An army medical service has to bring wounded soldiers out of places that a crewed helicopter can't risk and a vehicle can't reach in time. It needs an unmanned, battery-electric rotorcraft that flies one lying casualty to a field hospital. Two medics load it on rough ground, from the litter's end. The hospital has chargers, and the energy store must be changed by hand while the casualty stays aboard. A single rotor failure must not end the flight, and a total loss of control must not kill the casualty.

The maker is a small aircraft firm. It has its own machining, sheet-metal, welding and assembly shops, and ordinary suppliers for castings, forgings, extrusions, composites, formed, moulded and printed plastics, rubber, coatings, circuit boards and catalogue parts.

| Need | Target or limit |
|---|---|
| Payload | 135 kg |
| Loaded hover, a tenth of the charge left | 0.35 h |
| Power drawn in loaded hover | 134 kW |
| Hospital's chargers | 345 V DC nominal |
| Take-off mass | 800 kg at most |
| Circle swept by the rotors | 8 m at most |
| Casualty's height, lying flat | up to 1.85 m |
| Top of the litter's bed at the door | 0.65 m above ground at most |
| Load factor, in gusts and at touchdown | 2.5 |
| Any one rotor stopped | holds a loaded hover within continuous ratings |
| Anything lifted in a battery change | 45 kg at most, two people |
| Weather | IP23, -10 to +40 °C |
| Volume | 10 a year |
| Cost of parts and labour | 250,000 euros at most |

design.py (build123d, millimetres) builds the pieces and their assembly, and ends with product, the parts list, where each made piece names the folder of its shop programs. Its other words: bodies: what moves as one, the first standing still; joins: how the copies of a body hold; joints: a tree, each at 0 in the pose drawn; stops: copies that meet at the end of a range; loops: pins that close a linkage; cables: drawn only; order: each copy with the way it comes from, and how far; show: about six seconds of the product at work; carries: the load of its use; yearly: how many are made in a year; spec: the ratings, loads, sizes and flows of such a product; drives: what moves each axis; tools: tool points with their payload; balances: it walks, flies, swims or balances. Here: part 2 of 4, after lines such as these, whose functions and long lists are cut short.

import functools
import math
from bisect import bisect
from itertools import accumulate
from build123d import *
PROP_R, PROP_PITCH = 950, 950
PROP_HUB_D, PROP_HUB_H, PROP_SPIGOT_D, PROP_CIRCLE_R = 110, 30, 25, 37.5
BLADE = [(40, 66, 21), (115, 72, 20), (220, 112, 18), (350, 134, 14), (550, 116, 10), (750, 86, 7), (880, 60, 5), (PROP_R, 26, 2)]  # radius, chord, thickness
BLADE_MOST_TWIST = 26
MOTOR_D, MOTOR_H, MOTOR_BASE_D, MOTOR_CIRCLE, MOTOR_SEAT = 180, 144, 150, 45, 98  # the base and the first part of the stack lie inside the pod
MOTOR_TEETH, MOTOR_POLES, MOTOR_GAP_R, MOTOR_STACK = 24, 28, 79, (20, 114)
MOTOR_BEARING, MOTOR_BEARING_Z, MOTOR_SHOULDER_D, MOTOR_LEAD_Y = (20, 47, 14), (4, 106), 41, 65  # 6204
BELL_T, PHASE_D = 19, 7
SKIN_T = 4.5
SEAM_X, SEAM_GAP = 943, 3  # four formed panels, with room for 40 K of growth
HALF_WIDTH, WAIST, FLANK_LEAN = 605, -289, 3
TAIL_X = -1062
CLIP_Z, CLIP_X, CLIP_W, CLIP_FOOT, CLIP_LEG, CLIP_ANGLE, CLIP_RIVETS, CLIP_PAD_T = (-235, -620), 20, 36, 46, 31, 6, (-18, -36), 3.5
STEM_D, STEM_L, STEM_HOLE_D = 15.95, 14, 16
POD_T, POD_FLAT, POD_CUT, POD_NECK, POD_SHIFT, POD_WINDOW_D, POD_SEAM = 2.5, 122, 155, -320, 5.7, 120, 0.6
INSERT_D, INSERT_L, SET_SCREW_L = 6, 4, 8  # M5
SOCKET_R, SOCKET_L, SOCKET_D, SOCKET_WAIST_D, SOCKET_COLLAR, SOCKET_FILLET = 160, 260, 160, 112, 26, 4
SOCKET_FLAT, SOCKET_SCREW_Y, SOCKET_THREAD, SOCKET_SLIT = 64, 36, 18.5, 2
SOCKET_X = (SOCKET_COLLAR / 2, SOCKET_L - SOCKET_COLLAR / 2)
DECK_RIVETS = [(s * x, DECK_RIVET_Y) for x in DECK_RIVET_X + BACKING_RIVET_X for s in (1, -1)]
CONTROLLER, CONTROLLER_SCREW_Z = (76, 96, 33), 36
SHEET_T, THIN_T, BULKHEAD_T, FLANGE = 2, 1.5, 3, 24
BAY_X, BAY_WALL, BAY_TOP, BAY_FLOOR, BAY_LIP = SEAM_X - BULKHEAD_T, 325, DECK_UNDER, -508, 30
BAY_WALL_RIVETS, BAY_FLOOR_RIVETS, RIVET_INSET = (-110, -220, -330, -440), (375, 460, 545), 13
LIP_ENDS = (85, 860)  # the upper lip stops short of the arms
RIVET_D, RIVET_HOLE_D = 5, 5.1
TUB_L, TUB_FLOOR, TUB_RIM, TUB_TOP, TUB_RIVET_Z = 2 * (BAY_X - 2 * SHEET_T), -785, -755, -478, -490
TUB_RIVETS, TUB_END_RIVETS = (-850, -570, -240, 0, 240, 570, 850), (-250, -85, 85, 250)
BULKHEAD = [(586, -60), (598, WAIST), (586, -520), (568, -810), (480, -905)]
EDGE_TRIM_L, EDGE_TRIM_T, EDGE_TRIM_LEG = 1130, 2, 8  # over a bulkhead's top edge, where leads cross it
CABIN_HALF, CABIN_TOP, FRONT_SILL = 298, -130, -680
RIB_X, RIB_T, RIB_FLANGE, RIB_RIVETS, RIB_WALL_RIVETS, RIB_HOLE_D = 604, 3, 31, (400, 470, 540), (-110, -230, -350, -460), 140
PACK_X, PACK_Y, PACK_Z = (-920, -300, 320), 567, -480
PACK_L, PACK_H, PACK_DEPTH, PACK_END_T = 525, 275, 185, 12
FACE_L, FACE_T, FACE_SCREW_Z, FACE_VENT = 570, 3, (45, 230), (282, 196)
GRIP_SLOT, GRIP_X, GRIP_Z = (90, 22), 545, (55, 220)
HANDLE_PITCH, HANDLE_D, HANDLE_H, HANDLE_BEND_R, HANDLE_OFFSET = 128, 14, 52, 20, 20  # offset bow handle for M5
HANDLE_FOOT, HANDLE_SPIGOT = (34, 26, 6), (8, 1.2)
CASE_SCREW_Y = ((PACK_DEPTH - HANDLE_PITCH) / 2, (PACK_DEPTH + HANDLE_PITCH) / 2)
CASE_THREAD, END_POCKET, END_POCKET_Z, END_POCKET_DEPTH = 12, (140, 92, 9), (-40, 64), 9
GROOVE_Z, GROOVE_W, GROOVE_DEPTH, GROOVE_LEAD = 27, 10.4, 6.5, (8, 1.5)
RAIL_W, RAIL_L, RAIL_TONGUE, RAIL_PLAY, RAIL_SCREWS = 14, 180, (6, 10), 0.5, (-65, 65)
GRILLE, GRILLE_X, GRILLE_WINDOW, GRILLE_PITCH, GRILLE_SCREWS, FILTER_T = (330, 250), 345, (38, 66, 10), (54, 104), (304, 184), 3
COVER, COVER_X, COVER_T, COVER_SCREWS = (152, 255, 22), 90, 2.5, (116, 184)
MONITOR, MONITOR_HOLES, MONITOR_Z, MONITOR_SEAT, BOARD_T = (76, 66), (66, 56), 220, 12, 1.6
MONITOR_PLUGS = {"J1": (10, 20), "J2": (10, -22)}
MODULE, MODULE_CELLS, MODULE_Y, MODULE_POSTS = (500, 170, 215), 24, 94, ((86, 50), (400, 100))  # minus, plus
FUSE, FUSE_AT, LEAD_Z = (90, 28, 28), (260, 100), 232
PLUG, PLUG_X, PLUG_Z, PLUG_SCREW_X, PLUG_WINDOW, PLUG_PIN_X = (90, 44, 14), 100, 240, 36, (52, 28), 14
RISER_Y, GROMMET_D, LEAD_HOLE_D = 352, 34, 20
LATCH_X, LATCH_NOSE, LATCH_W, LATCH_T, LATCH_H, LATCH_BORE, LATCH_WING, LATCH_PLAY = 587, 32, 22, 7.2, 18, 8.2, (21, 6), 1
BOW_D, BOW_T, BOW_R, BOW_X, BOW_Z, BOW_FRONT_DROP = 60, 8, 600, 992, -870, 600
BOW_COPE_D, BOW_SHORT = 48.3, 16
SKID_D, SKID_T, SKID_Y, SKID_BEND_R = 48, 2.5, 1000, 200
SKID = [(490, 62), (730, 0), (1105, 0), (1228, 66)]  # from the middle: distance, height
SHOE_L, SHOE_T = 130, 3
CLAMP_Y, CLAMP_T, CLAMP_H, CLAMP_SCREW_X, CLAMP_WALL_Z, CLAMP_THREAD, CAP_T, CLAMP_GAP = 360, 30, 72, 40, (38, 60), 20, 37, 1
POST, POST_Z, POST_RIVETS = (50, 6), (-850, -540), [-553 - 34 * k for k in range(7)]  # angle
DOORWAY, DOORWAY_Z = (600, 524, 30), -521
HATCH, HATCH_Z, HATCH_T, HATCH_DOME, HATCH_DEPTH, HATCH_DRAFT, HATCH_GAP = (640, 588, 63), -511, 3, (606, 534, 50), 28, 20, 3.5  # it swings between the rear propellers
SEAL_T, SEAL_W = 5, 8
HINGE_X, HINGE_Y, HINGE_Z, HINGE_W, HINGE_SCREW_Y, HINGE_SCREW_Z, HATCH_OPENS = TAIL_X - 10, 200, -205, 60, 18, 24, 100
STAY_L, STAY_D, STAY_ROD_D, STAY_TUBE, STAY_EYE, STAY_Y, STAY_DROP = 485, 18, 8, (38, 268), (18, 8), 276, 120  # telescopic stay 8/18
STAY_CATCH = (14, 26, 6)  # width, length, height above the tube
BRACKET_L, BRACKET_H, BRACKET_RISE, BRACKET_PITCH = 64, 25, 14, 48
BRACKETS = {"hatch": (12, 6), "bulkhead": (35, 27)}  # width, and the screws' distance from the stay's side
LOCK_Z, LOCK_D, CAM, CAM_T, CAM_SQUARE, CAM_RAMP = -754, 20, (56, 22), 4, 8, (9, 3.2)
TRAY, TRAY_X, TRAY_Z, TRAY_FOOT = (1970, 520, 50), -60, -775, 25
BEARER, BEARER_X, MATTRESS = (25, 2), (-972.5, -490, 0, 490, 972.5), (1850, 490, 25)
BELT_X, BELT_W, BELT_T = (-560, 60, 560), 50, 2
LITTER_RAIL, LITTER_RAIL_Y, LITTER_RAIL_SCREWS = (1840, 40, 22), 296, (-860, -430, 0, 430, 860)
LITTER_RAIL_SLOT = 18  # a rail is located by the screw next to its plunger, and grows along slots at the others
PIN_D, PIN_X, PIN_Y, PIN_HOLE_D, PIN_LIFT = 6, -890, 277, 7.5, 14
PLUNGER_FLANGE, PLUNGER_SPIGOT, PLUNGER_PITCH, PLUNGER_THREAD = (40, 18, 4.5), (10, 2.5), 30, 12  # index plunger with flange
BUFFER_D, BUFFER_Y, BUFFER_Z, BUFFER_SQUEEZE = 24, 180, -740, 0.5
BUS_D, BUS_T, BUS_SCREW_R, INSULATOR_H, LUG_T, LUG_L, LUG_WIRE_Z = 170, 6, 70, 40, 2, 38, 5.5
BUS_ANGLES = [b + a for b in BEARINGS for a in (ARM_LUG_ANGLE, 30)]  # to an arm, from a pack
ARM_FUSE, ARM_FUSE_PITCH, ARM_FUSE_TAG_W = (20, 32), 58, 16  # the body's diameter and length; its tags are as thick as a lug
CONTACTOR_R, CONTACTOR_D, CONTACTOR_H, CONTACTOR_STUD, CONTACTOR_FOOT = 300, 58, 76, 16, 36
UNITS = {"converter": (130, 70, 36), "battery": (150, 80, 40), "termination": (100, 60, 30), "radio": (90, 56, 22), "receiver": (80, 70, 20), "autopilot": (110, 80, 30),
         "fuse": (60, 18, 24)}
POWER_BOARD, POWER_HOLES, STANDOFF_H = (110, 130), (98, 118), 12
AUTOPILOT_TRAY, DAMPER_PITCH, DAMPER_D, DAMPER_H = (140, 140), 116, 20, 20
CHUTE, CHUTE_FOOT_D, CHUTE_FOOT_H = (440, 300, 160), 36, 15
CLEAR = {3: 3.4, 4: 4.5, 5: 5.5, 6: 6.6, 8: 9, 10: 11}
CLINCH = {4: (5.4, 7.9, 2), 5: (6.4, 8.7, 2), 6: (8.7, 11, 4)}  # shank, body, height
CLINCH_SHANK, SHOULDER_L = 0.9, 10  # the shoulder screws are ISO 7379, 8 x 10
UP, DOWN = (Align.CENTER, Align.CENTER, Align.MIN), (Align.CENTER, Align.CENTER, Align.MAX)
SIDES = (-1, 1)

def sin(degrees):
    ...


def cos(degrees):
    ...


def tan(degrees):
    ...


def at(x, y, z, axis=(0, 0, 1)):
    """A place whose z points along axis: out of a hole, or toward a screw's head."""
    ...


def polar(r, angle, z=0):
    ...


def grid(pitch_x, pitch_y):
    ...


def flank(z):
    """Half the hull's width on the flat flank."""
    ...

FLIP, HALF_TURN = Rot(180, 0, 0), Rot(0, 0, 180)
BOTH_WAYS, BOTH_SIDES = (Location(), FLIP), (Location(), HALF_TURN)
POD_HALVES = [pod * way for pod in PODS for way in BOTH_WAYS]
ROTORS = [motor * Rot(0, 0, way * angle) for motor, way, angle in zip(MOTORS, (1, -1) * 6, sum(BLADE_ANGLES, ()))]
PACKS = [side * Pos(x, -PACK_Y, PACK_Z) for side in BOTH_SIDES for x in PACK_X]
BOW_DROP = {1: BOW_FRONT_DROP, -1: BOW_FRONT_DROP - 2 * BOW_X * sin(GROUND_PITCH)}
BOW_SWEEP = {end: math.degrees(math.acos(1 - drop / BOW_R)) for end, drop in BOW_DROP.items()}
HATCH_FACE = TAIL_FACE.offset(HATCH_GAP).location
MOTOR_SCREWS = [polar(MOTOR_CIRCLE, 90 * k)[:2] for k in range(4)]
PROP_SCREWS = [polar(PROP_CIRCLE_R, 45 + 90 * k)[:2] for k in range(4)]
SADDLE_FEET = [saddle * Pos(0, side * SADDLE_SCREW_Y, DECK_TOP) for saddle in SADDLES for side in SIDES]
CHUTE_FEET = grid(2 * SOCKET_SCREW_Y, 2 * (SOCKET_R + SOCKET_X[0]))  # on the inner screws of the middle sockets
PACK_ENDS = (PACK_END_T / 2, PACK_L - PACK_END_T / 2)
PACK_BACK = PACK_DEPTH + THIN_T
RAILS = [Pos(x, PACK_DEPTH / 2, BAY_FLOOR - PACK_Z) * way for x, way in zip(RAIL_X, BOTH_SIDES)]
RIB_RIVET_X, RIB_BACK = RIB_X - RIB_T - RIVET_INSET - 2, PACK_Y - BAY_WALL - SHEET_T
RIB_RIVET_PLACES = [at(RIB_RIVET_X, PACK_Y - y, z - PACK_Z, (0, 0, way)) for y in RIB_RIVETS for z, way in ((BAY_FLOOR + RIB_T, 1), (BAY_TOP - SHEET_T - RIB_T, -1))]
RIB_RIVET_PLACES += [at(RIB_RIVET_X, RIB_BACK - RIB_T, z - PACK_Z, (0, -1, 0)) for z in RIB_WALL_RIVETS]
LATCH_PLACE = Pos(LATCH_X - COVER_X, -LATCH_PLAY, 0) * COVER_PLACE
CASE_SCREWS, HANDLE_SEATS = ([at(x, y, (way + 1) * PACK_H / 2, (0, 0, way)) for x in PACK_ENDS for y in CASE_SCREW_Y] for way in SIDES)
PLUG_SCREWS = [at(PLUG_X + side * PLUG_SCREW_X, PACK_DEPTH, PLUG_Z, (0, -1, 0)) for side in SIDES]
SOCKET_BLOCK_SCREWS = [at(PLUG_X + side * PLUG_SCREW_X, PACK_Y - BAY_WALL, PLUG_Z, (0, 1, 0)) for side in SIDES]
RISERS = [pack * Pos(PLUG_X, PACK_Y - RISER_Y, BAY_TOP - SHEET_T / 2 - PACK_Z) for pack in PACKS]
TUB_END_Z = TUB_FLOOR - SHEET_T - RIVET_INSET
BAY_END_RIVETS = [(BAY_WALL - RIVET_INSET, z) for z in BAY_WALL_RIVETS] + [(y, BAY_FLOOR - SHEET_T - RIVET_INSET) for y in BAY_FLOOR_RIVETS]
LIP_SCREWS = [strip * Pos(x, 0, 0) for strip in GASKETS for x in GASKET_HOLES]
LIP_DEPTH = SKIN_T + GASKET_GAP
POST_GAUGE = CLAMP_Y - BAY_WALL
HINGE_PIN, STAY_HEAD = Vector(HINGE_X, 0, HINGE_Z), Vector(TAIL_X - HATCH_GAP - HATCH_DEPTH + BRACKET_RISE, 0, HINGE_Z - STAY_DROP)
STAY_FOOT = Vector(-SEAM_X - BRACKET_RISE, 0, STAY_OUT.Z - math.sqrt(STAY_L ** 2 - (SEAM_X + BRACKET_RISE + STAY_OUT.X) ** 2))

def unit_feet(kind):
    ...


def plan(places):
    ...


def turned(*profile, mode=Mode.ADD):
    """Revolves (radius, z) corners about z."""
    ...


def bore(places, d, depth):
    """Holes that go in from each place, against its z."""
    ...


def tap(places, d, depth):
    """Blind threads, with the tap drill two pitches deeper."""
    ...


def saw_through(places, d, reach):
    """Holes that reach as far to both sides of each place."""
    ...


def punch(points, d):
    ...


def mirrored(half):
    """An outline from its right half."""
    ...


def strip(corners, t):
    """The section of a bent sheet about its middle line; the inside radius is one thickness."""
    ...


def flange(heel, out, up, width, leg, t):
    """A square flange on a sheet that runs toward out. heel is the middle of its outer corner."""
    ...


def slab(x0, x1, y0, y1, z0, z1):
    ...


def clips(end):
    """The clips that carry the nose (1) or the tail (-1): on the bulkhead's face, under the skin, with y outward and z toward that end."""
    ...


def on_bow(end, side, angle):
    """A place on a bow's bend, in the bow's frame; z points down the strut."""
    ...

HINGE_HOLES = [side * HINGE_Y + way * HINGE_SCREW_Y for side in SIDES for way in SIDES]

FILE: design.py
# ---- Frame
def make_battery_bay():
    """The right bay, where it lies in the airframe: a channel with lips for the skin and flanges for the bulkheads."""
    t, length = SHEET_T, BAY_X - 2 * SHEET_T
    top, floor, wall = BAY_TOP - t / 2, BAY_FLOOR - t / 2, -BAY_WALL - t / 2
    lip = [(LIP_DEPTH + t / 2 - flank(z), z) for z in (top + BAY_LIP, top, floor, floor - BAY_LIP)]
    pack = PACKS[:3]
    with BuildPart() as bay:
        extrude(Plane.YZ * strip([*lip[:2], (wall, top), (wall, floor), *lip[2:]], t), length, both=True)
        for x0, x1 in ((-BAY_X, -LIP_ENDS[1]), (-LIP_ENDS[0], LIP_ENDS[0]), (LIP_ENDS[1], BAY_X)):
            add(slab(x0, x1, -HALF_WIDTH, lip[1][0] + 3 * t, top - 3 * t, 0), mode=Mode.SUBTRACT)
        for end in SIDES:
            flange((end * BAY_X, -BAY_WALL - t, sum(BAY_WALL_RIVETS) / 4), (end, 0, 0), (0, 1, 0), BAY_WALL_RIVETS[0] - BAY_WALL_RIVETS[-1] + 40, FLANGE + t, t)
            flange((end * BAY_X, -BAY_FLOOR_RIVETS[1], BAY_FLOOR), (end, 0, 0), (0, 0, -1), BAY_FLOOR_RIVETS[-1] - BAY_FLOOR_RIVETS[0] + 40, FLANGE + t, t)
        rivets = [at(end * BAY_X, -y, z, (1, 0, 0)) for end in SIDES for y, z in BAY_END_RIVETS] + [Pos(x, -y, top) for x, y in DECK_RIVETS]
        rivets += [at(x, wall, TUB_RIVET_Z, (0, 1, 0)) for x in TUB_RIVETS] + [p * rivet for p in pack for rivet in RIB_RIVET_PLACES]
        saw_through(rivets, RIVET_HOLE_D, 3 * t)
        saw_through([p * rail * Pos(0, y, 0) for p in pack for rail in RAILS for y in RAIL_SCREWS] + [p * screw for p in pack for screw in SOCKET_BLOCK_SCREWS], CLEAR[5], 2 * t)
        saw_through(RISERS[:3], GROMMET_D, 2 * t)
        saw_through([Pos(side * SOCKET_SCREW_Y, -SOCKET_R - SOCKET_X[1], top) for side in SIDES], 20, t)
        saw_through([foot for foot in SADDLE_FEET if foot.position.Y < -BAY_WALL], CLEAR[8], 5 * t)
        saw_through([screw * Pos(0, 0, -LIP_DEPTH) for screw in LIP_SCREWS], CLINCH[4][0], 2 * t)
    return bay.part


def make_bay_rib():
    """It stands to the right of a pack, in the pack's frame, hangs the bay's floor on its wall, and carries the latch."""
    t, low, high, front = RIB_T, BAY_FLOOR - PACK_Z, BAY_TOP - SHEET_T - PACK_Z, -FACE_T - LATCH_PLAY
    y, z = (front + RIB_BACK) / 2, (low + high) / 2
    with BuildPart() as rib:
        add(slab(RIB_X - t, RIB_X, front + 2 * t, RIB_BACK - 2 * t, low + 2 * t, high - 2 * t))
        for edge, way in ((front, -1), (RIB_BACK, 1)):
            flange((RIB_X, edge, z), (0, way, 0), (-1, 0, 0), high - low - 6 * t, RIB_FLANGE, t)
        for edge, way in ((low, -1), (high, 1)):
            flange((RIB_X, y, edge), (0, 0, way), (-1, 0, 0), RIB_BACK - front - 6 * t, RIB_FLANGE, t)
        saw_through([at(RIB_X, y, z + way * 100, (1, 0, 0)) for way in SIDES], RIB_HOLE_D, t + 1)
        saw_through(RIB_RIVET_PLACES, RIVET_HOLE_D, 2 * t)
        saw_through([LATCH_PLACE], CLINCH[6][0], 2 * t)
    return rib.part


def make_cabin_floor():
    t, side_y, under = SHEET_T, BAY_WALL + SHEET_T / 2, TUB_FLOOR - SHEET_T / 2
    with BuildPart() as floor:
        extrude(Plane.YZ * strip([(-side_y, TUB_RIM), (-side_y, under), (side_y, under), (side_y, TUB_RIM)], t), TUB_L / 2, both=True)
        for end in SIDES:
            flange((end * BAY_X, 0, TUB_FLOOR), (end, 0, 0), (0, 0, -1), 2 * CABIN_HALF, FLANGE + t, t)
        with Locations(*grid(2 * BAY_X, 2 * BAY_WALL)), Locations((0, 0, TUB_FLOOR)):
            Box(2 * (POST[0] + 4), 3 * t, 100, mode=Mode.SUBTRACT)  # room for the gear posts
        saw_through([at(x, side * side_y, TUB_RIM - RIVET_INSET, (0, 1, 0)) for x in TUB_RIVETS for side in SIDES], RIVET_HOLE_D, t)
        saw_through([at(end * BAY_X, y, TUB_END_Z, (1, 0, 0)) for y in TUB_END_RIVETS for end in SIDES], RIVET_HOLE_D, 2 * t)
        with BuildSketch(Plane.XY.offset(TUB_FLOOR)):
            with Locations(*[(LITTER_RAIL_SCREWS[0], side * LITTER_RAIL_Y) for side in SIDES]):
                Circle(CLEAR[5] / 2)
            with Locations(*[(x, side * LITTER_RAIL_Y) for x in LITTER_RAIL_SCREWS[1:] for side in SIDES]):
                SlotOverall(LITTER_RAIL_SLOT, CLEAR[5])
        extrude(amount=-t, mode=Mode.SUBTRACT)
    return floor.part


def make_cabin_wall():
    """It hangs the floor from a battery bay. The sketch's y is the airframe's height."""
    foot = TUB_FLOOR + 2 * SHEET_T
    with BuildPart() as wall:
        with BuildSketch():
            with Locations((0, (foot + TUB_TOP) / 2)):
                RectangleRounded(TUB_L, TUB_TOP - foot, 5)
            punch([(x, z) for x in TUB_RIVETS for z in (TUB_RIVET_Z, TUB_RIM - RIVET_INSET)], RIVET_HOLE_D)
            punch([(end * (BAY_X - POST_GAUGE), z) for end in SIDES for z in POST_RIVETS], RIVET_HOLE_D)
        extrude(amount=THIN_T)
    return wall.part


def make_bulkhead(end):
    """The sketch's x is the airframe's y, and its y the height."""
    sill = FRONT_SILL if end > 0 else TUB_FLOOR
    with BuildPart() as bulkhead:
        with BuildSketch() as outline:
            Polygon(*mirrored(BULKHEAD[::-1]), align=None)
            fillet([v for v in outline.vertices() if not BULKHEAD[2][1] - 1 < v.Y < BULKHEAD[0][1] - 1], 8)
            with Locations((0, (sill + CABIN_TOP) / 2)):
                RectangleRounded(2 * CABIN_HALF, CABIN_TOP - sill, 10, mode=Mode.SUBTRACT)
            punch([(side * 455, -680) for side in SIDES], 130)
            punch([(side * y, z) for side in SIDES for y, z in BAY_END_RIVETS] + [(y, TUB_END_Z) for y in TUB_END_RIVETS], RIVET_HOLE_D)
            punch([(p.Y, p.Z) for p in ((clip * Pos(0, y, 0)).position for clip in clips(end) for y in CLIP_RIVETS)], RIVET_HOLE_D)
            punch([(side * CLAMP_Y, BOW_Z + z) for side in SIDES for z in CLAMP_WALL_Z], CLEAR[8])
            punch([(side * CLAMP_Y, z) for side in SIDES for z in POST_RIVETS], RIVET_HOLE_D)
            if end > 0:
                punch([(side * BUFFER_Y, BUFFER_Z) for side in SIDES], CLEAR[5])
            else:
                punch([(p.position.Y, p.position.Z) for p in bracket_screws("bulkhead")], CLEAR[5])
        extrude(amount=BULKHEAD_T)
    return bulkhead.part


# ---- Landing gear
def post_section():
    leg, t = POST
    return [(0, 0), (leg, 0), (leg, t), (t, t), (t, leg), (0, leg)]


def post_holes(heights):
    """Both legs are drilled alike, so that one post fits every corner."""
    return [place for z in heights for place in (at(POST_GAUGE, 0, z, (0, -1, 0)), at(0, POST_GAUGE, z, (-1, 0, 0)))]


def make_gear_post():
    """It ties a bulkhead to the cabin wall, and takes the moment of a bow clamp."""
    with BuildPart() as post:
        with BuildSketch(Plane.XY.offset(POST_Z[0])):
            Polygon(*post_section(), align=None)
        extrude(amount=POST_Z[1] - POST_Z[0])
        bore(post_holes(POST_RIVETS), RIVET_HOLE_D, POST[1])
        bore(post_holes([BOW_Z + z for z in CLAMP_WALL_Z]), CLEAR[8], POST[1])
    return post.part


def make_bow(end):
    last = BOW_SWEEP[end] - math.degrees(BOW_SHORT / BOW_R)
    with BuildPart() as bow:
        with BuildLine() as path:
            for side in SIDES:
                ThreePointArc(*(on_bow(end, side, angle).position for angle in (0, last / 2, last)))
            Line(*(on_bow(end, side, 0).position for side in SIDES))
        with BuildSketch(Plane(on_bow(end, -1, last))):
            Circle(BOW_D / 2)
            punch([(0, 0)], BOW_D - 2 * BOW_T)
        sweep(path=path.wire())
        saw_through([at(0, side * SKID_Y, -BOW_DROP[end], (1, 0, 0)) for side in SIDES], BOW_COPE_D, BOW_D)
    return bow.part


SKID_LINE = [(-x, z) for x, z in SKID[::-1]] + SKID
SKID_TIPS = [at(end * SKID[-1][0], 0, SKID[-1][1], (end * (SKID[-1][0] - SKID[-2][0]), 0, SKID[-1][1] - SKID[-2][1])) for end in SIDES]


def make_skid():
    with BuildPart() as skid:
        with BuildLine(Plane.XZ) as path:
            FilletPolyline(*SKID_LINE, radius=SKID_BEND_R)
        with BuildSketch(Plane(SKID_TIPS[0])):
            Circle(SKID_D / 2)
            punch([(0, 0)], SKID_D - 2 * SKID_T)
        sweep(path=path.wire())
    return skid.part


def make_skid_shoe():
    with BuildPart() as shoe:
        with BuildSketch(Plane.YZ):
            Circle(SKID_D / 2 + SHOE_T)
            punch([(0, 0)], SKID_D + 0.1)
            Polygon((0, 0), (-SKID_D, -SKID_D / 2), (-SKID_D, -SKID_D), (SKID_D, -SKID_D), (SKID_D, -SKID_D / 2), align=None, mode=Mode.INTERSECT)
        extrude(amount=SHOE_L / 2, both=True)
    return shoe.part


def make_bow_clamp():
    """The weight rests on the bow through this block. The bulkhead lies at -x."""
    half, split_y = BOW_X - SEAM_X, CLAMP_GAP / 2
    with BuildPart() as clamp:
        with BuildSketch():
            Polygon((-half, split_y), (half, split_y), (half, 34), (-20, CLAMP_H), (-half, CLAMP_H), align=None)
            punch([(0, 0)], BOW_D)
        extrude(amount=CLAMP_T)
        tap([at(side * CLAMP_SCREW_X, split_y, CLAMP_T / 2, (0, -1, 0)) for side in SIDES], 8, CLAMP_THREAD)
        tap([at(-half, y, CLAMP_T / 2, (-1, 0, 0)) for y in CLAMP_WALL_Z], 8, CLAMP_THREAD)
    return clamp.part


def make_bow_cap():
    with BuildPart() as cap:
        with BuildSketch():
            with Locations((0, -(CLAMP_GAP + CAP_T) / 2)):
                RectangleRounded(2 * (BOW_X - SEAM_X) - 1, CAP_T, 1)
            punch([(0, 0)], BOW_D)
        extrude(amount=CLAMP_T)
        bore([at(side * CLAMP_SCREW_X, 0, CLAMP_T / 2, (0, 1, 0)) for side in SIDES], CLEAR[8], 2 * CAP_T)
    return cap.part


# ---- Battery packs
def make_pack_case():
    t = THIN_T
    with BuildPart() as case:
        extrude(Plane.YZ * strip([(0, t / 2), (PACK_BACK - t / 2, t / 2), (PACK_BACK - t / 2, PACK_H - t / 2), (0, PACK_H - t / 2)], t), PACK_L, dir=(1, 0, 0))
        saw_through(CASE_SCREWS + PLUG_SCREWS, CLEAR[5], 2 * t)
        saw_through(HANDLE_SEATS, HANDLE_SPIGOT[0] + 0.4, 2 * t)
        with BuildSketch(Plane.XZ.offset(-PACK_BACK)):
            with Locations((PLUG_X, PLUG_Z)):
                RectangleRounded(*PLUG_WINDOW, 3)
            with Locations((0, GROOVE_Z), (PACK_L, GROOVE_Z)):
                RectangleRounded(2 * (GROOVE_DEPTH + 1), GROOVE_W + 4, 1)
            with Locations((GRILLE_X, PACK_H / 2)), GridLocations(30, 0, 9, 1):
                SlotOverall(150, 5, rotation=90)  # air outlets
        extrude(amount=t, mode=Mode.SUBTRACT)
    return case.part


END_H = PACK_H - 2 * THIN_T
END_EDGE_HOLES = [at(y - PACK_DEPTH / 2, way * END_H / 2, PACK_END_T / 2, (0, way, 0)) for y in CASE_SCREW_Y for way in SIDES] + \
                 [at(way * PACK_DEPTH / 2, z - PACK_H / 2, PACK_END_T / 2, (way, 0, 0)) for z in FACE_SCREW_Z for way in SIDES]


def groove_wall():
    """The upper wall of the rail groove, from end to end, flared at both mouths."""
    half, (run, flare) = PACK_DEPTH / 2, GROOVE_LEAD
    return [(-half - run, GROOVE_W / 2 + 2 * flare), (run - half, GROOVE_W / 2), (half - run, GROOVE_W / 2), (half + run, GROOVE_W / 2 + 2 * flare)]


def make_pack_end():
    """It shuts the cell module in, and runs on a rail. Both ends of a pack are alike."""
    with BuildPart() as end:
        with BuildSketch():
            RectangleRounded(PACK_DEPTH, END_H, 3)
        extrude(amount=PACK_END_T)
        with BuildSketch(Plane.XY.offset(PACK_END_T)):
            with Locations(*[(0, z) for z in END_POCKET_Z]):
                RectangleRounded(*END_POCKET)
        extrude(amount=-END_POCKET_DEPTH, mode=Mode.SUBTRACT)
        with BuildSketch(Plane.XY.offset(PACK_END_T)):
            with Locations((0, GROOVE_Z - PACK_H / 2)):
                Polygon(*((x, -y) for x, y in groove_wall()), *groove_wall()[::-1], align=None)
        extrude(amount=-GROOVE_DEPTH, mode=Mode.SUBTRACT)
        tap(END_EDGE_HOLES, 5, CASE_THREAD)
    return end.part


FACE_NUTS = [(x + a, PACK_H / 2 + b) for x, pitch in ((COVER_X, COVER_SCREWS), (GRILLE_X, GRILLE_SCREWS)) for a, b in grid(*pitch)]


def make_pack_face():
    with BuildPart() as face:
        with BuildSketch():
            RectangleRounded(FACE_L, PACK_H, 4, align=(Align.MIN, Align.MIN))
            with Locations((GRILLE_X, PACK_H / 2)):
                RectangleRounded(*FACE_VENT, 10, mode=Mode.SUBTRACT)
            punch([(x, z) for x in PACK_ENDS for z in FACE_SCREW_Z], CLEAR[5])
            punch([(COVER_X + x, MONITOR_Z - y) for x, y in MONITOR_PLUGS.values()], LEAD_HOLE_D)
            punch(FACE_NUTS, CLINCH[5][0])
            with Locations(*[(GRIP_X, z) for z in GRIP_Z]):
                SlotOverall(*GRIP_SLOT, rotation=90, mode=Mode.SUBTRACT)  # finger holds
        extrude(amount=FACE_T)
    return face.part


def make_pack_grille():
    with BuildPart() as grille:
        with BuildSketch():
            RectangleRounded(*GRILLE, 8)
            with GridLocations(*GRILLE_PITCH, 5, 2):
                RectangleRounded(*GRILLE_WINDOW, mode=Mode.SUBTRACT)
            punch(grid(*GRILLE_SCREWS), CLEAR[5])
        extrude(amount=SHEET_T)
    return grille.part


def make_pack_filter():
    with BuildPart() as mat:
        with BuildSketch():
            RectangleRounded(FACE_VENT[0] - 1, FACE_VENT[1] - 1, 10)
        extrude(amount=FILTER_T)
    return mat.part


MONITOR_POSTS = [Pos(x, MONITOR_Z - PACK_H / 2 + y, MONITOR_SEAT) for x, y in grid(*MONITOR_HOLES)]


def make_pack_cover():
    width, height, depth = COVER
    with BuildPart() as cover:
        with BuildSketch():
            RectangleRounded(width, height, 10)
        extrude(amount=depth)
        fillet(cover.edges().group_by(Axis.Z)[-1], 3)
        with BuildSketch():
            RectangleRounded(width - 2 * COVER_T, height - 2 * COVER_T, 10 - COVER_T)
        extrude(amount=depth - COVER_T, mode=Mode.SUBTRACT)
        with Locations(*grid(*COVER_SCREWS)):
            Cylinder(6, depth - 1, align=UP)
        with Locations(*MONITOR_POSTS):
            Cylinder(3.5, depth - 1 - MONITOR_SEAT, align=UP)
        bore([Pos(x, y, depth) for x, y in grid(*COVER_SCREWS)], CLEAR[5], depth)
        bore([post * FLIP for post in MONITOR_POSTS], 2.2, 8)
    return cover.part


def pack_rail_section():
    top, (reach, thick) = PACK_Z + GROOVE_Z + RAIL_TONGUE[1] / 2 - BAY_FLOOR, RAIL_TONGUE
    tip = RAIL_W / 2 + reach
    return [(-RAIL_W / 2, 0), (RAIL_W / 2, 0), (RAIL_W / 2, top - thick), (tip, top - thick), (tip, top), (-RAIL_W / 2, top)]


def make_pack_rail():
    with BuildPart() as rail:
        with BuildSketch(Plane.XZ):
            Polygon(*pack_rail_section(), align=None)
        extrude(amount=RAIL_L / 2, both=True)
        tap([at(0, y, 0, (0, 0, -1)) for y in RAIL_SCREWS], 5, CASE_THREAD)
    return rail.part


def make_pack_latch():
    with BuildPart() as latch:
        with BuildSketch():
            with Locations(((LATCH_W / 2 - LATCH_NOSE) / 2, 0)):
                SlotOverall(LATCH_NOSE + LATCH_W / 2, LATCH_W)
            punch([(0, 0)], LATCH_BORE)
        extrude(amount=LATCH_T)
        with BuildSketch():
            with Locations((LATCH_WING[0] / 2 + 2 - LATCH_NOSE, 0)):
                SlotOverall(*LATCH_WING)
        extrude(amount=LATCH_H)
    return latch.part


def make_board(size, holes):
    with BuildPart() as board:
        with BuildSketch():
            RectangleRounded(*size, 3)
            punch(grid(*holes), 3.2)
        extrude(amount=BOARD_T)
    return board.part


def make_monitor_board():
    return make_board(MONITOR, MONITOR_HOLES)


def make_power_board():
    return make_board(POWER_BOARD, POWER_HOLES)


# ---- Cabin
@functools.cache
def hatch_form(wall):
    """The hatch's inside, or with wall its outside, as a dome on a slab."""
    length, height, radius = HATCH_DOME
    grown = wall * tan((90 - HATCH_DRAFT) / 2)
    with BuildPart() as form:
        with BuildSketch(Plane.XY.offset(wall)):
            with Locations((0, HATCH_Z)):
                Rectangle(HATCH[0] + 60, HATCH[1] + 60)
        extrude(amount=-10)
        with BuildSketch(Plane.XY.offset(wall)):
            with Locations((0, DOORWAY_Z)):
                RectangleRounded(length + 2 * grown, height + 2 * grown, radius + grown)
        extrude(amount=HATCH_DEPTH, taper=HATCH_DRAFT)
        fillet(form.edges().group_by(Axis.Z)[-1], 6 + wall)
        fillet([e for e in form.edges().filter_by_position(Axis.Z, wall - 0.01, wall + 0.01) if abs(e.center().X) < HATCH[0] / 2 and abs(e.center().Y - HATCH_Z) < HATCH[1] / 2], 7 - wall)
    return form.part


HATCH_HINGE_HOLES = [Pos(y, HINGE_Z - HINGE_SCREW_Z, 0) for y in HINGE_HOLES]
LOCK = Pos(0, LOCK_Z, 0)


def brackets(kind):
    """A bracket stands on z = 0, and its stay lies at -y."""
    pivot, up, outward = {"hatch": (STAY_HEAD, Vector(1, 0, 0), -1), "bulkhead": (STAY_FOOT, Vector(-1, 0, 0), 1)}[kind]
    return [Plane(pivot - up * BRACKET_RISE + Vector(0, side * (STAY_Y + outward * SHOULDER_L / 2), 0), x_dir=Vector(0, side * outward, 0).cross(up), z_dir=up).location
            for side in SIDES]


def bracket_feet(kind):
    return [at(end * BRACKET_PITCH / 2, BRACKETS[kind][1], 0, (0, 0, -1)) for end in SIDES]


def bracket_screws(kind):
    return [bracket * foot for bracket in brackets(kind) for foot in bracket_feet(kind)]


def hatch_bracket_holes():
    return [HATCH_FACE.inverse() * screw for screw in bracket_screws("hatch")]


BRACKET_STUD, STUD_THREAD = at(0, 0, BRACKET_RISE, (0, -1, 0)), 14


def make_bracket(kind):
    with BuildPart() as bracket:
        Box(BRACKET_L, BRACKETS[kind][0], BRACKET_H, align=(Align.CENTER, Align.MIN, Align.MIN))
        tap(bracket_feet(kind), 5, CASE_THREAD)
        tap([BRACKET_STUD], 6, STUD_THREAD)
    return bracket.part


def make_hatch():
    with BuildPart() as hatch:
        with BuildSketch():
            with Locations((0, HATCH_Z)):
                RectangleRounded(*HATCH)
        extrude(amount=2 * HATCH_DEPTH)
        add(hatch_form(HATCH_T), mode=Mode.INTERSECT)
        add(hatch_form(0), mode=Mode.SUBTRACT)
        saw_through(HATCH_HINGE_HOLES + hatch_bracket_holes(), CLEAR[5], 2 * HATCH_T)
        saw_through([LOCK], LOCK_D + 0.5, 2 * HATCH_DEPTH)
    return hatch.part


def make_hatch_seal():
    length, height, radius = HATCH_DOME
    with BuildPart() as seal:
        with BuildSketch():
            RectangleRounded(length + 8 + 2 * SEAL_W, height + 8 + 2 * SEAL_W, radius + SEAL_W)
            RectangleRounded(length + 8, height + 8, radius, mode=Mode.SUBTRACT)
        extrude(amount=SEAL_T)
    return seal.part


BELT_RIVETS = [at(x, side * (TRAY[1] / 2 + BELT_T), TRAY[2] / 2, (0, side, 0)) for x in BELT_X for side in SIDES]


def make_litter_tray():
    (length, width, height), t = TRAY, SHEET_T
    right = [((width - t) / 2, height - t / 2), ((width - t) / 2, t / 2), (width / 2 + TRAY_FOOT, t / 2)]
    with BuildPart() as tray:
        extrude(Plane.YZ * strip([*((-y, z) for y, z in right[::-1]), *right], t), length / 2, both=True)
        bore(BELT_RIVETS, RIVET_HOLE_D, BELT_T + 2 * t)
        saw_through([Pos(PIN_X - TRAY_X, side * PIN_Y, 0) for side in SIDES], PIN_HOLE_D, 2 * t)
        with BuildSketch(Plane.XY.offset(height)):
            with Locations(*[(end * (length / 2 - BEARER[0] - 17), 0) for end in SIDES]):
                SlotOverall(120, 32, rotation=90)  # the fingers close round the end bearers
        extrude(amount=-t, mode=Mode.SUBTRACT)
    return tray.part


BEARER_L = TRAY[1] - 4 * SHEET_T - 2

def make_litter_bearer():
    size, wall = BEARER
    with BuildPart() as bearer:
        with BuildSketch(Plane.XZ):
            Rectangle(size, size)
            Rectangle(size - 2 * wall, size - 2 * wall, mode=Mode.SUBTRACT)
        extrude(amount=BEARER_L / 2, both=True)
    return bearer.part


def make_mattress():
    with BuildPart() as mattress:
        with BuildSketch():
            RectangleRounded(*MATTRESS[:2], 40)
        extrude(amount=MATTRESS[2])
    return mattress.part


def litter_rail_section():
    """About the line of its screws; the groove opens toward -y."""
    (_, width, height), floor = LITTER_RAIL, TRAY_Z - TUB_FLOOR - 0.1
    back, bottom = 12, TRAY[1] / 2 + TRAY_FOOT + 1 - LITTER_RAIL_Y
    return [(back - width, 0), (back, 0), (back, height), (back - width, height), (back - width, floor + 3), (bottom, floor + 3), (bottom, floor), (back - width, floor)]


RAIL_PIN_HOLES = [Pos(end * PIN_X, PIN_Y - LITTER_RAIL_Y, LITTER_RAIL[2]) for end in SIDES]  # one rail serves both sides
PLUNGER_SCREWS = [Pos(end * PLUNGER_PITCH / 2, 0, 0) for end in SIDES]
RAIL_PIN_THREADS = [hole * screw for hole in RAIL_PIN_HOLES for screw in PLUNGER_SCREWS]


def make_litter_rail():
    spigot, depth = PLUNGER_SPIGOT
    with BuildPart() as rail:
        with BuildSketch(Plane.YZ):
            Polygon(*litter_rail_section(), align=None)
        extrude(amount=LITTER_RAIL[0] / 2, both=True)
        tap([at(x, 0, 0, (0, 0, -1)) for x in LITTER_RAIL_SCREWS], 5, CASE_THREAD)
        bore(RAIL_PIN_HOLES, PIN_D + 0.2, LITTER_RAIL[2])
        bore(RAIL_PIN_HOLES, spigot, depth)
        with Locations(*RAIL_PIN_HOLES), Locations((0, 0, -depth)):
            Cone(0, spigot / 2, spigot / 2 / tan(59), align=DOWN, mode=Mode.SUBTRACT)  # the drill's point
        tap(RAIL_PIN_THREADS, 4, PLUNGER_THREAD)
    return rail.part


# ---- Electrics
BUS_SCREWS = [polar(BUS_SCREW_R, a)[:2] for a in BUS_ANGLES]


def make_bus_plate():
    with BuildPart() as bus:
        with BuildSketch():
            Circle(BUS_D / 2)
            punch([(0, 0)], CLEAR[8])
            punch(BUS_SCREWS, 6)
        extrude(amount=BUS_T)
    return bus.part


def make_autopilot_tray():
    with BuildPart() as tray:
        with BuildSketch():
            RectangleRounded(*AUTOPILOT_TRAY, 10)
            punch(grid(DAMPER_PITCH, DAMPER_PITCH) + plan(unit_feet("autopilot")), CLEAR[5])
        extrude(amount=SHEET_T)
    return tray.part


# ---- Bought: fasteners
def hex_socket(size, top, depth):
    with BuildSketch(Plane.XY.offset(top)) as key:
        RegularPolygon(size / 2, 6, major_radius=False)
    extrude(key.sketch, -depth, mode=Mode.SUBTRACT)


def shank(d, length):
    return (0, -length), (d / 2 - 0.5, -length), (d / 2, 0.5 - length)


def make_cap_screw(d, length):
    head, key = {3: (5.5, 2.5), 5: (8.5, 4), 6: (10, 5), 8: (13, 6), 10: (16, 8)}[d]
    with BuildPart() as screw:
        turned(*shank(d, length), (d / 2, 0), (head / 2, 0), (head / 2, 0.9 * d), (0.45 * head, d), (0, d))
        hex_socket(key, d, 0.55 * d)
    return screw.part


def make_button_screw(d, length):
    head, height, key = {5: (9.5, 2.75, 3), 6: (10.5, 3.3, 4)}[d]
    with BuildPart() as screw:
        turned(*shank(d, length), (d / 2, 0), (head / 2, 0), (head / 2, 0.15 * height), (0.4 * head, 0.62 * height), (0.23 * head, height), (0, height))
        hex_socket(key, height, 0.6 * height)
    return screw.part


def make_sunk_screw(length):
    with BuildPart() as screw:
        turned(*shank(4, length), (2, -2.48), (4.48, 0), (0, 0))
        hex_socket(2.5, 0, 1.75)
    return screw.part


def make_set_screw():
    with BuildPart() as screw:
        turned(*shank(5, SET_SCREW_L), (2.5, 0), (0, 0))
        hex_socket(2.5, 0, 3.1)
    return screw.part


def make_tapping_screw():
    with BuildPart() as screw:
        turned((0, -8), (1.45, -5.7), (1.45, 0), (2.8, 0), (2.8, 1.4), (1.8, 2.2), (0, 2.2))
    return screw.part


def make_shoulder_screw():
    with BuildPart() as screw:
        turned(*shank(6, 11), (3, 0), (4, 0), (4, SHOULDER_L), (6.5, SHOULDER_L), (6.5, SHOULDER_L + 5.5), (0, SHOULDER_L + 5.5))
        hex_socket(4, SHOULDER_L + 5.5, 3)
    return screw.part


def make_nut(d, across, height, collar=0):
    with BuildPart() as nut:
        with BuildSketch():
            RegularPolygon(across / 2, 6, major_radius=False)
        extrude(amount=height)
        if collar:
            Cylinder(0.46 * across, height + collar, align=UP)
        Cylinder(d / 2, 4 * height, mode=Mode.SUBTRACT)
    return nut.part


def make_lock_nut(d):
    return make_nut(d, *{6: (10, 5.2, 1.8), 8: (13, 6.8, 2.4), 10: (16, 8.4, 3)}[d])


def make_turned(*profile):
    with BuildPart() as part:
        turned(*profile)
    return part.part


def make_ring(bore_d, outer_d, height):
    return make_turned((bore_d / 2, 0), (outer_d / 2, 0), (outer_d / 2, height), (bore_d / 2, height))


def make_insert():
    return make_turned((2.5, -INSERT_L), (INSERT_D / 2, -INSERT_L), (INSERT_D / 2, 0), (2.5, 0))


def make_clinch_nut(d):
    neck, body, height = CLINCH[d]
    return make_turned((d / 2, -CLINCH_SHANK), (neck / 2, -CLINCH_SHANK), (neck / 2, 0), (body / 2, 0), (body / 2, height), (d / 2, height))


def make_rivet(grip):
    head = [(RIVET_D / 2, 0), (4.35, 0), (3.5, 1.7), (1.9, 2.7), (0, 3)]
    return make_turned(*head, *((r, -grip - z) for r, z in head[::-1]))


# ---- Bought: drives
def make_motor_stator():
    """Base, bearing tube and toothed core. The shoulder between the bearings takes the thrust."""
    (_, seat_d, width), (low, high), (first, second) = MOTOR_BEARING, MOTOR_STACK, MOTOR_BEARING_Z
    shoulder = [(seat_d / 2, second), (MOTOR_SHOULDER_D / 2, second), (MOTOR_SHOULDER_D / 2, first + width), (seat_d / 2, first + width)]
    with BuildPart() as stator:
        turned((seat_d / 2, 0), (MOTOR_BASE_D / 2, 0), (MOTOR_BASE_D / 2, 14), (30, 14), (30, second + width), (seat_d / 2, second + width), *shoulder)
        with BuildSketch(Plane.XY.offset(low)):  # insulated 0.35 laminations of electrical steel, drawn in one with the aluminium base
            Circle(46)
            with PolarLocations(0, MOTOR_TEETH):
                Rectangle(MOTOR_GAP_R - 0.2, 8, align=(Align.MIN, Align.CENTER))
            punch([(0, 0)], 58)
        extrude(amount=high - low)
        bore([Pos(x, y, 14) for x, y in MOTOR_SCREWS], 8, 14)
        with Locations((0, MOTOR_LEAD_Y, 0)):
            Box(34, 12, 8, align=DOWN)  # phase terminals
    return stator.part


def make_motor_winding():
    low, high = MOTOR_STACK
    with BuildPart() as winding:
        turned((47, low - 2), (50, low - 5), (72, low - 5), (75, low - 2), (75, high + 3), (72, high + 6), (50, high + 6), (47, high + 3))
        with BuildSketch(Plane.XY.offset(low)):
            with PolarLocations(0, MOTOR_TEETH):
                Rectangle(MOTOR_GAP_R, 8, align=(Align.MIN, Align.CENTER))
        extrude(amount=high - low, mode=Mode.SUBTRACT)
    return winding.part


def make_motor_bearing():
    inner, outer, width = (size / 2 for size in MOTOR_BEARING)
    face = [(inner + 0.03, width), (inner + 4, width), (inner + 4, width - 1), (outer - 4, width - 1), (outer - 4, width), (outer, width)]
    return make_turned(*((r, width + z) for r, z in face), *((r, width - z) for r, z in face[::-1]))


def make_motor_magnets():
    """The steel ring with its magnets."""
    low, high = MOTOR_STACK
    with BuildPart() as ring:
        with BuildSketch(Plane.XY.offset(low - 2)):
            Circle(MOTOR_D / 2)
            punch([(0, 0)], 2 * MOTOR_GAP_R + 11)
            with PolarLocations(MOTOR_GAP_R + 3.5, MOTOR_POLES):
                Rectangle(5, 14)
        extrude(amount=high - low + 2)
    return ring.part


def make_motor_bell():
    shaft, rim, low, ceiling = MOTOR_BEARING[0] / 2, MOTOR_D / 2, MOTOR_STACK[1], MOTOR_H - BELL_T
    first, last = MOTOR_BEARING_Z[0] - 0.05, MOTOR_BEARING_Z[1] + MOTOR_BEARING[2] + 0.05
    with BuildPart() as bell:
        turned((0, 0.5), (shaft + 3, 0.5), (shaft + 3, first), (shaft, first), (shaft, last), (shaft + 3, last), (shaft + 3, ceiling), (rim - 10, ceiling), (rim - 6, low), (rim, low),
               (rim, ceiling + 5), (rim - 6, ceiling + 10), (PROP_HUB_D / 2, ceiling + 15), (PROP_HUB_D / 2, MOTOR_H), (PROP_SPIGOT_D / 2 - 0.05, MOTOR_H),
               (PROP_SPIGOT_D / 2 - 0.05, MOTOR_H + 11), (PROP_SPIGOT_D / 2 - 1, MOTOR_H + 12), (0, MOTOR_H + 12))
        bore([Pos(x, y, MOTOR_H) for x, y in PROP_SCREWS], 8, BELL_T)
        bore([Pos(*polar(68, 45 * k, MOTOR_H)) for k in range(8)], 18, BELL_T)
    return bell.part


def blade_section(radius, chord, thick, hand):
    twist = min(math.degrees(math.atan(PROP_PITCH / (2 * math.pi * radius))), BLADE_MOST_TWIST) * min((radius / BLADE[2][0]) ** 2, 1)

    def pole(ahead, rise):
        y, z = chord * (ahead - 0.1 * (radius > PROP_HUB_D)), thick * rise
        return Vector(radius, hand * (y * cos(twist) - z * sin(twist)), y * sin(twist) + z * cos(twist) - 1)

    return Wire([Edge.make_bezier(pole(0.5, 0), pole(0.36, 1.1 * camber), pole(0, 0.65 * camber), pole(-0.5, 0)) for camber in (1, -0.5)])


def make_propeller(hand):
    """hand 1 lifts when it turns anticlockwise, seen from above."""
    blade = Solid.make_loft([blade_section(*station, hand) for station in BLADE])
    with BuildPart() as propeller:
        Cylinder(PROP_HUB_D / 2, PROP_HUB_H)
        with PolarLocations(0, 2):
            add(blade)
        saw_through([Pos(x, y, 0) for x, y in PROP_SCREWS], 8.5, PROP_HUB_H)
        saw_through([Location()], PROP_SPIGOT_D, PROP_HUB_H)
    return propeller.part


def make_controller():
    """It hangs under z = 0, its cooling face."""
    width, height, depth = CONTROLLER
    with BuildPart() as controller:
        with BuildSketch():
            RectangleRounded(width, height, 8)
            punch([(0, way * CONTROLLER_SCREW_Z) for way in SIDES], CLEAR[5])
        extrude(amount=-depth)
        with Locations((0, 0, -depth)):
            Box(44, 34, 6, align=DOWN)  # supply and signal terminals
    return controller.part


# ---- Bought: power and avionics
def make_cell_module():
    length, depth, height = MODULE
    with BuildPart() as module:
        Box(length, depth, height, align=UP)
        with Locations(*[(0, side * depth / 2, height / 2) for side in SIDES]), GridLocations(length / MODULE_CELLS, 0, MODULE_CELLS - 1, 1):
            Box(2, 6, height - 24, mode=Mode.SUBTRACT)  # air passes between the cell frames
        with Locations(*[(x - PACK_L / 2, y - MODULE_Y, height) for x, y in MODULE_POSTS]):
            Cylinder(8, 22, align=UP)
    return module.part


def make_fuse():
    length, width, height = FUSE
    with BuildPart() as fuse:
        Box(length - 30, width, height, align=UP)
        with Locations((0, 0, LEAD_Z - THIN_T - MODULE[2])):
            Box(length, 14, 14)
    return fuse.part


def make_arm_fuse():
    """The origin is under the hole of its inner tag."""
    d, length = ARM_FUSE
    with BuildPart() as fuse:
        with BuildSketch():
            with Locations((ARM_FUSE_PITCH / 2, 0)):
                SlotCenterToCenter(ARM_FUSE_PITCH, ARM_FUSE_TAG_W)
                Rectangle(length / 2, d, mode=Mode.SUBTRACT)
            punch([(0, 0), (ARM_FUSE_PITCH, 0)], CLEAR[6])
        extrude(amount=LUG_T)
        with Locations((ARM_FUSE_PITCH / 2, 0, (d + LUG_T) / 2)):
            Cylinder(d / 2, length, rotation=(0, 90, 0))
    return fuse.part


def make_pack_plug():
    """Its pins point along z, out of the pack."""
    width, height, depth = PLUG
    with BuildPart() as plug:
        with BuildSketch():
            RectangleRounded(width, height, 6)
            punch([(side * PLUG_SCREW_X, 0) for side in SIDES], 5)
        extrude(amount=depth)
        with BuildSketch():
            RectangleRounded(PLUG_WINDOW[0] - 1, PLUG_WINDOW[1] - 1, 3)
        extrude(amount=-12)
        with Locations(*[(side * PLUG_PIN_X, 0, depth) for side in SIDES]):
            Cylinder(5, 18, align=UP)
            with Locations((0, 0, 18)):
                Cone(5, 2.5, 5, align=UP)
    return plug.part


HANDLE_FEET = [(0, side * HANDLE_PITCH / 2) for side in SIDES]


def make_pack_handle():
    """A pack is a lift for two, one at each handle. The bow stands inboard of its screws, so that the fingers clear the bay's ribs."""
    (length, width, thick), (spigot, depth), half = HANDLE_FOOT, HANDLE_SPIGOT, HANDLE_PITCH / 2
    with BuildPart() as handle:
        with BuildLine(Plane.YZ.offset(HANDLE_OFFSET)) as path:
            FilletPolyline(*mirrored([(half, 0), (half, HANDLE_H)]), radius=HANDLE_BEND_R)
        with BuildSketch():
            with Locations((HANDLE_OFFSET, half)):
                Circle(HANDLE_D / 2)
        sweep(path=path.wire())
        with BuildSketch():
            with Locations(*HANDLE_FEET), Locations(((length - PACK_END_T) / 2, 0)):
                RectangleRounded(length, width, 4)
        extrude(amount=thick)
        with Locations(*HANDLE_FEET):
            Cone((spigot - depth) / 2, spigot / 2, depth, align=DOWN)
        saw_through(HANDLE_FEET, CLEAR[5], thick)
    return handle.part


SOCKET_BACK = PACK_Y - BAY_WALL - SHEET_T - PACK_BACK


def make_pack_socket():
    (width, height, depth), back = PLUG, SOCKET_BACK
    with BuildPart() as socket:
        with BuildSketch(Plane.XY.offset(depth)):
            RectangleRounded(width, height, 6)
        extrude(amount=back - depth)
        bore([at(side * PLUG_PIN_X, 0, depth, (0, 0, -1)) for side in SIDES], 10.2, 25)
        bore([Pos(side * PLUG_SCREW_X, 0, back) for side in SIDES], 5, 14)
    return socket.part


def make_unit(kind):
    """A boxed unit with two tapped feet."""
    length, width, height = UNITS[kind]
    with BuildPart() as unit:
        with BuildSketch():
            RectangleRounded(length, width, 6)
        extrude(amount=height)
        chamfer(unit.edges().group_by(Axis.Z)[-1], 2)
        if kind == "converter":
            with Locations((0, 0, height)), GridLocations(0, 8, 1, 7):
                Box(length - 60, 4, 16, mode=Mode.SUBTRACT)
        bore([foot * FLIP for foot in unit_feet(kind)], 5, 10)
    return unit.part


def make_contactor():
    with BuildPart() as contactor:
        with BuildSketch():
            SlotOverall(2 * CONTACTOR_FOOT + 18, 26)
            punch([(side * CONTACTOR_FOOT, 0) for side in SIDES], 5)
        extrude(amount=8)
        Cylinder(CONTACTOR_D / 2, CONTACTOR_H, align=UP)
        with Locations(*[(side * CONTACTOR_STUD, 0, CONTACTOR_H) for side in SIDES]):
            Cylinder(7, 25, align=UP)
        with Locations((0, CONTACTOR_D / 2 + 4, 0)):
            Box(24, 20, 24, align=UP)  # coil and monitor plug
    return contactor.part


def make_insulator():
    h = INSULATOR_H
    return make_turned(*shank(8, 16), (4, 0), (20, 0), (20, 8), (15, 12), (15, h - 12), (20, h - 8), (20, h), (4, h), (4, h - 15), (0, h - 15))


def make_signal_hub():
    return make_turned(*shank(8, 16), (4, 0), (40, 0), (40, 20), (36, 24), (0, 24))


def make_lug():
    with BuildPart() as lug:
        with BuildSketch():
            with Locations((6, 0)):
                SlotOverall(26, 14)
            punch([(0, 0)], CLEAR[6])
        extrude(amount=LUG_T)
        with BuildSketch(Plane.YZ.offset(14)):
            with Locations((0, LUG_WIRE_Z)):
                Circle(LUG_WIRE_Z - 0.1)
        extrude(amount=LUG_L - 14)
    return lug.part


def make_grommet(hole, sheet):
    r, t = hole / 2, sheet / 2
    return make_turned((r - 4, -t - 3), (r - 0.5, -t - 3), (r + 1.2, -t - 1), (r + 1.2, -t), (r, -t), (r, t), (r + 4, t), (r + 4, t + 2), (r - 4, t + 2))


def make_edge_trim():
    """It clips over a sheet whose edge is at z = 0."""
    inner, outer = BULKHEAD_T / 2, BULKHEAD_T / 2 + EDGE_TRIM_T
    with BuildPart() as trim:
        with BuildSketch(Plane.XZ):
            Polygon(*mirrored([(inner, 0), (inner, -EDGE_TRIM_LEG), (outer, -EDGE_TRIM_LEG), (outer, EDGE_TRIM_T)]), align=None)
        extrude(amount=EDGE_TRIM_L / 2, both=True)
    return trim.part


def make_rubber_post(d, height, threads):
    """A buffer (one tapped end) or a damper (two)."""
    with BuildPart() as post:
        Cylinder(d / 2, height, align=UP)
        bore([FLIP, Pos(0, 0, height)][:threads], 5, 9.5)
    return post.part


def make_parachute():
    length, width, height = CHUTE
    with BuildPart() as chute:
        with BuildSketch(Plane.XY.offset(CHUTE_FOOT_H)):
            RectangleRounded(length, width, 40)
        extrude(amount=height)
        fillet(chute.edges().group_by(Axis.Z)[-1], 20)
        with BuildSketch():
            with Locations(*[(x, y - math.copysign(CHUTE_FOOT_D / 2, y)) for x, y in CHUTE_FEET]):
                SlotOverall(2 * CHUTE_FOOT_D, CHUTE_FOOT_D, rotation=90)
        extrude(amount=CHUTE_FOOT_H)
        with Locations(*[(x, math.copysign(width / 2, y), CHUTE_FOOT_H - 2) for x, y in CHUTE_FEET]):
            Box(24, 24, 40, align=UP)  # bridle lugs
        bore([Pos(x, y, CHUTE_FOOT_H) for x, y in CHUTE_FEET], CLEAR[10], CHUTE_FOOT_H)
    return chute.part


# ---- Bought: fittings on the skin
def stem(flange_d):
    return (0, -STEM_L), (STEM_D / 2, -STEM_L), (STEM_D / 2, 0), (flange_d / 2, 0)


def make_antenna(length, d, rake):
    with BuildPart() as antenna:
        turned(*stem(36), (18, 4), (d / 2 + 3, 20), (0, 20))
        with Locations(Pos(0, 0, 14) * Rot(0, -rake, 0)):
            Cone(d / 2, 0.4 * d, length - 14, align=UP)
    return antenna.part


def make_lamp(d):
    return make_turned(*stem(d), *((d / 2 * cos(a), 5 + 0.3 * d * sin(a)) for a in (0, 22, 45, 68)), (0, 5 + 0.3 * d))


def make_sensor(d, height):
    return make_turned(*stem(d), (d / 2, height - 5), (d / 2 - 5, height), (0.3 * d, height), (0.3 * d, height - 2), (0, height - 2))


def make_stop_button():
    return make_turned((0, -45), (10, -45), (10, -14), (11, -14), (11, 0), (15, 0), (15, 10), (9, 10), (9, 16), (20, 16), (20, 24), (14, 29), (0, 30))


def make_key_switch():
    with BuildPart() as switch:
        turned((0, -45), (10, -45), (10, -14), (11, -14), (11, 0), (15, 0), (15, 8), (12, 12), (0, 12))
        with Locations((0, 0, 12)):
            Box(2.5, 20, 22, align=UP)
    return switch.part


def make_skid_plug():
    r, grip = SKID_D / 2, 0.4
    return make_turned((r - SKID_T - 3, -18), (r - SKID_T - grip, -18), (r - SKID_T + grip, -15), (r - SKID_T + grip, 0), (r, 0), (r - 2, 5), (r - 10, 9), (0, 10), (0, 4), (r - SKID_T - 3, 0))


# ---- Bought: hatch and litter fittings
HINGE_RISE = TAIL_X - HINGE_X
LEAF_UNDER = HATCH_GAP + HATCH_T - HINGE_RISE


def make_hinge_base():
    """The pin runs along x, and the leaf lies on the tail."""
    with BuildPart() as base:
        add(slab(-HINGE_W / 2, HINGE_W / 2, 8, 36, -HINGE_RISE, 0))
        for side in SIDES:
            with BuildSketch(Plane.YZ.offset(side * HINGE_W / 2)):
                Circle(7.5)
                Rectangle(10, 7.5, align=(Align.MIN, Align.MAX))
            extrude(amount=-side * (HINGE_W / 4 - 0.1))
        Cylinder(3, HINGE_W, rotation=(0, 90, 0))
        bore([Pos(side * HINGE_SCREW_Y, HINGE_SCREW_Z, 0) for side in SIDES], 5, HINGE_RISE)
    return base.part


def make_hinge_leaf():
    with BuildPart() as leaf:
        add(slab(-HINGE_W / 2, HINGE_W / 2, -36, -10, LEAF_UNDER, LEAF_UNDER + 8))
        with BuildSketch(Plane.YZ):
            Circle(7.5)
            Polygon((0, 0), (0, 4), (-13, 4), (-13, LEAF_UNDER), align=None)
            punch([(0, 0)], 6.06)
        extrude(amount=HINGE_W / 4, both=True)
        bore([Pos(side * HINGE_SCREW_Y, -HINGE_SCREW_Z, LEAF_UNDER + 8) for side in SIDES], 5, 8)
    return leaf.part


def stay_eye():
    with BuildSketch(Plane.XZ) as eye:
        Circle(STAY_EYE[0] / 2)
        punch([(0, 0)], 8.1)
    extrude(eye.sketch, STAY_EYE[1] / 2, both=True)


def make_stay_rod():
    """Its eye is at the origin, and it points along z."""
    rod, guide = STAY_ROD_D / 2, STAY_L - STAY_TUBE[1] + 5
    with BuildPart() as part:
        turned((0, 5), (rod - 1, 5), (rod - 1, 14), (rod, 15), (rod, guide), (7, guide), (7, guide + 10), (0, guide + 10))
        stay_eye()
    return part.part


def make_stay_tube():
    """Its eye is at the origin, and it hangs below. Its sprung catch drops in behind the rod's guide when the stay is fully out."""
    (top, end), r, gland, (width, length, height) = STAY_TUBE, STAY_D / 2, STAY_ROD_D / 2 + 0.05, STAY_CATCH
    with BuildPart() as part:
        turned((0, -5), (3.5, -5), (3.5, -top), (r, -top), (r, -end), (gland, -end), (gland, 5 - end), (7.05, 5 - end), (7.05, -top - 5), (0, -top - 5))
        with Locations((r - 1, 0, -end)):
            Box(height + 1, width, length, align=(Align.MIN, Align.CENTER, Align.MIN))  # the catch and its release button
        stay_eye()
    return part.part


def make_plunger_body():
    (length, width, thick), (spigot, depth) = PLUNGER_FLANGE, PLUNGER_SPIGOT
    with BuildPart() as body:
        with BuildSketch():
            SlotOverall(length, width)
        extrude(amount=thick)
        turned((0, -depth), (spigot / 2 - 0.05, -depth), (spigot / 2 - 0.05, 0), (7, 0), (7, 22), (0, 22))
        saw_through([Location()], PIN_D + 0.04, 22)
        with Locations(*[screw * Pos(0, 0, thick) for screw in PLUNGER_SCREWS]):
            CounterSinkHole(CLEAR[4] / 2, 4.5, counter_sink_angle=90)
    return body.part


def make_litter_pin():
    r, tip = PIN_D / 2 - 0.02, -PLUNGER_SPIGOT[1] - PIN_LIFT
    return make_turned((0, tip), (r - 1, tip), (r, tip + 1), (r, 22), (8, 22), (8, 26), (11.5, 31), (11.5, 35), (8, 37), (0, 37))


LOCK_SEAT, CAM_TOP = HATCH_DEPTH + HATCH_T, -HATCH_GAP - SKIN_T - 0.1


def make_lock_housing():
    return make_turned((6.05, 2), (LOCK_D / 2, 2), (LOCK_D / 2, LOCK_SEAT), (16, LOCK_SEAT), (14, LOCK_SEAT + 4), (6.05, LOCK_SEAT + 4))


def make_lock_cam():
    """Both edges of its tongue are ramped, and draw the hatch on to its seal."""
    (length, width), (run, drop) = CAM, CAM_RAMP
    with BuildPart() as cam:
        with BuildSketch():
            with Locations((0, (width - length) / 2)):
                RectangleRounded(width, length, 4)
            Rectangle(CAM_SQUARE + 0.2, CAM_SQUARE + 0.2, mode=Mode.SUBTRACT)
        extrude(amount=CAM_T)
        with BuildSketch(Plane.XZ.offset(width / 2)):
            Polygon(*mirrored([(width / 2 - run, CAM_T), (width / 2 + run / 4, CAM_T - 1.25 * drop), (width / 2 + run / 4, 2 * CAM_T)]), align=None)
        extrude(amount=length, mode=Mode.SUBTRACT)
    return cam.part


def make_lock_handle():
    top = LOCK_SEAT + 4.05
    with BuildPart() as handle:
        turned((0, CAM_TOP), (8, CAM_TOP), (8, 1.95), (6, 1.95), (6, top), (10, top), (8, top + 16), (0, top + 16))
        with BuildSketch(Plane.XY.offset(top + 12)):
            SlotOverall(80, 16)
        extrude(amount=10)
        with Locations((0, 0, CAM_TOP)):
            Box(CAM_SQUARE, CAM_SQUARE, CAM_T - 0.1, align=DOWN)
        bore([at(0, 0, CAM_TOP - CAM_T, (0, 0, -1))], 5, 12)
    return handle.part


def make_belt():
    (_, width, height), (_, pad, thick) = TRAY, MATTRESS

    def arch(grown):
        return mirrored([(width / 2 + grown, 14), (width / 2 + grown, height + 0.3 * grown), (pad / 2 + 0.6 * grown, height + thick + grown)])

    with BuildPart() as belt:
        with BuildSketch(Plane.YZ):
            Polygon(*arch(BELT_T), align=None)
            Polygon(*arch(0), align=None, mode=Mode.SUBTRACT)
        extrude(amount=BELT_W / 2, both=True)
        with Locations((0, 0, height + thick)):
            Box(BELT_W + 14, 70, 12, align=UP)  # buckle
        saw_through([at(0, 0, height / 2, (0, 1, 0))], RIVET_HOLE_D, width)
    return belt.part


# ---- Where every copy sits in the airframe. Copies of one arm, pod or pack follow each other.
def each(frames, places):
    return [frame * place for frame in frames for place in places]


def under(places, depth):
    """The same holes, entered from the other side of a wall."""
    return [place * Pos(0, 0, -depth) * FLIP for place in places]


def level(points, z=0):
    return [Pos(x, y, z) for x, y in points]


HERE = [Location()]
SINKS = each(POD_HALVES, [Plane((0, POD_FLAT + POD_T, 0), x_dir=(1, 0, 0), z_dir=(0, 1, 0)).location])
PROP_SEAT = MOTOR_H + PROP_HUB_H
PROPELLERS = [rotor * Pos(0, 0, MOTOR_H + PROP_HUB_H / 2) * way for rotor, way in zip(ROTORS, BOTH_WAYS * 6)]
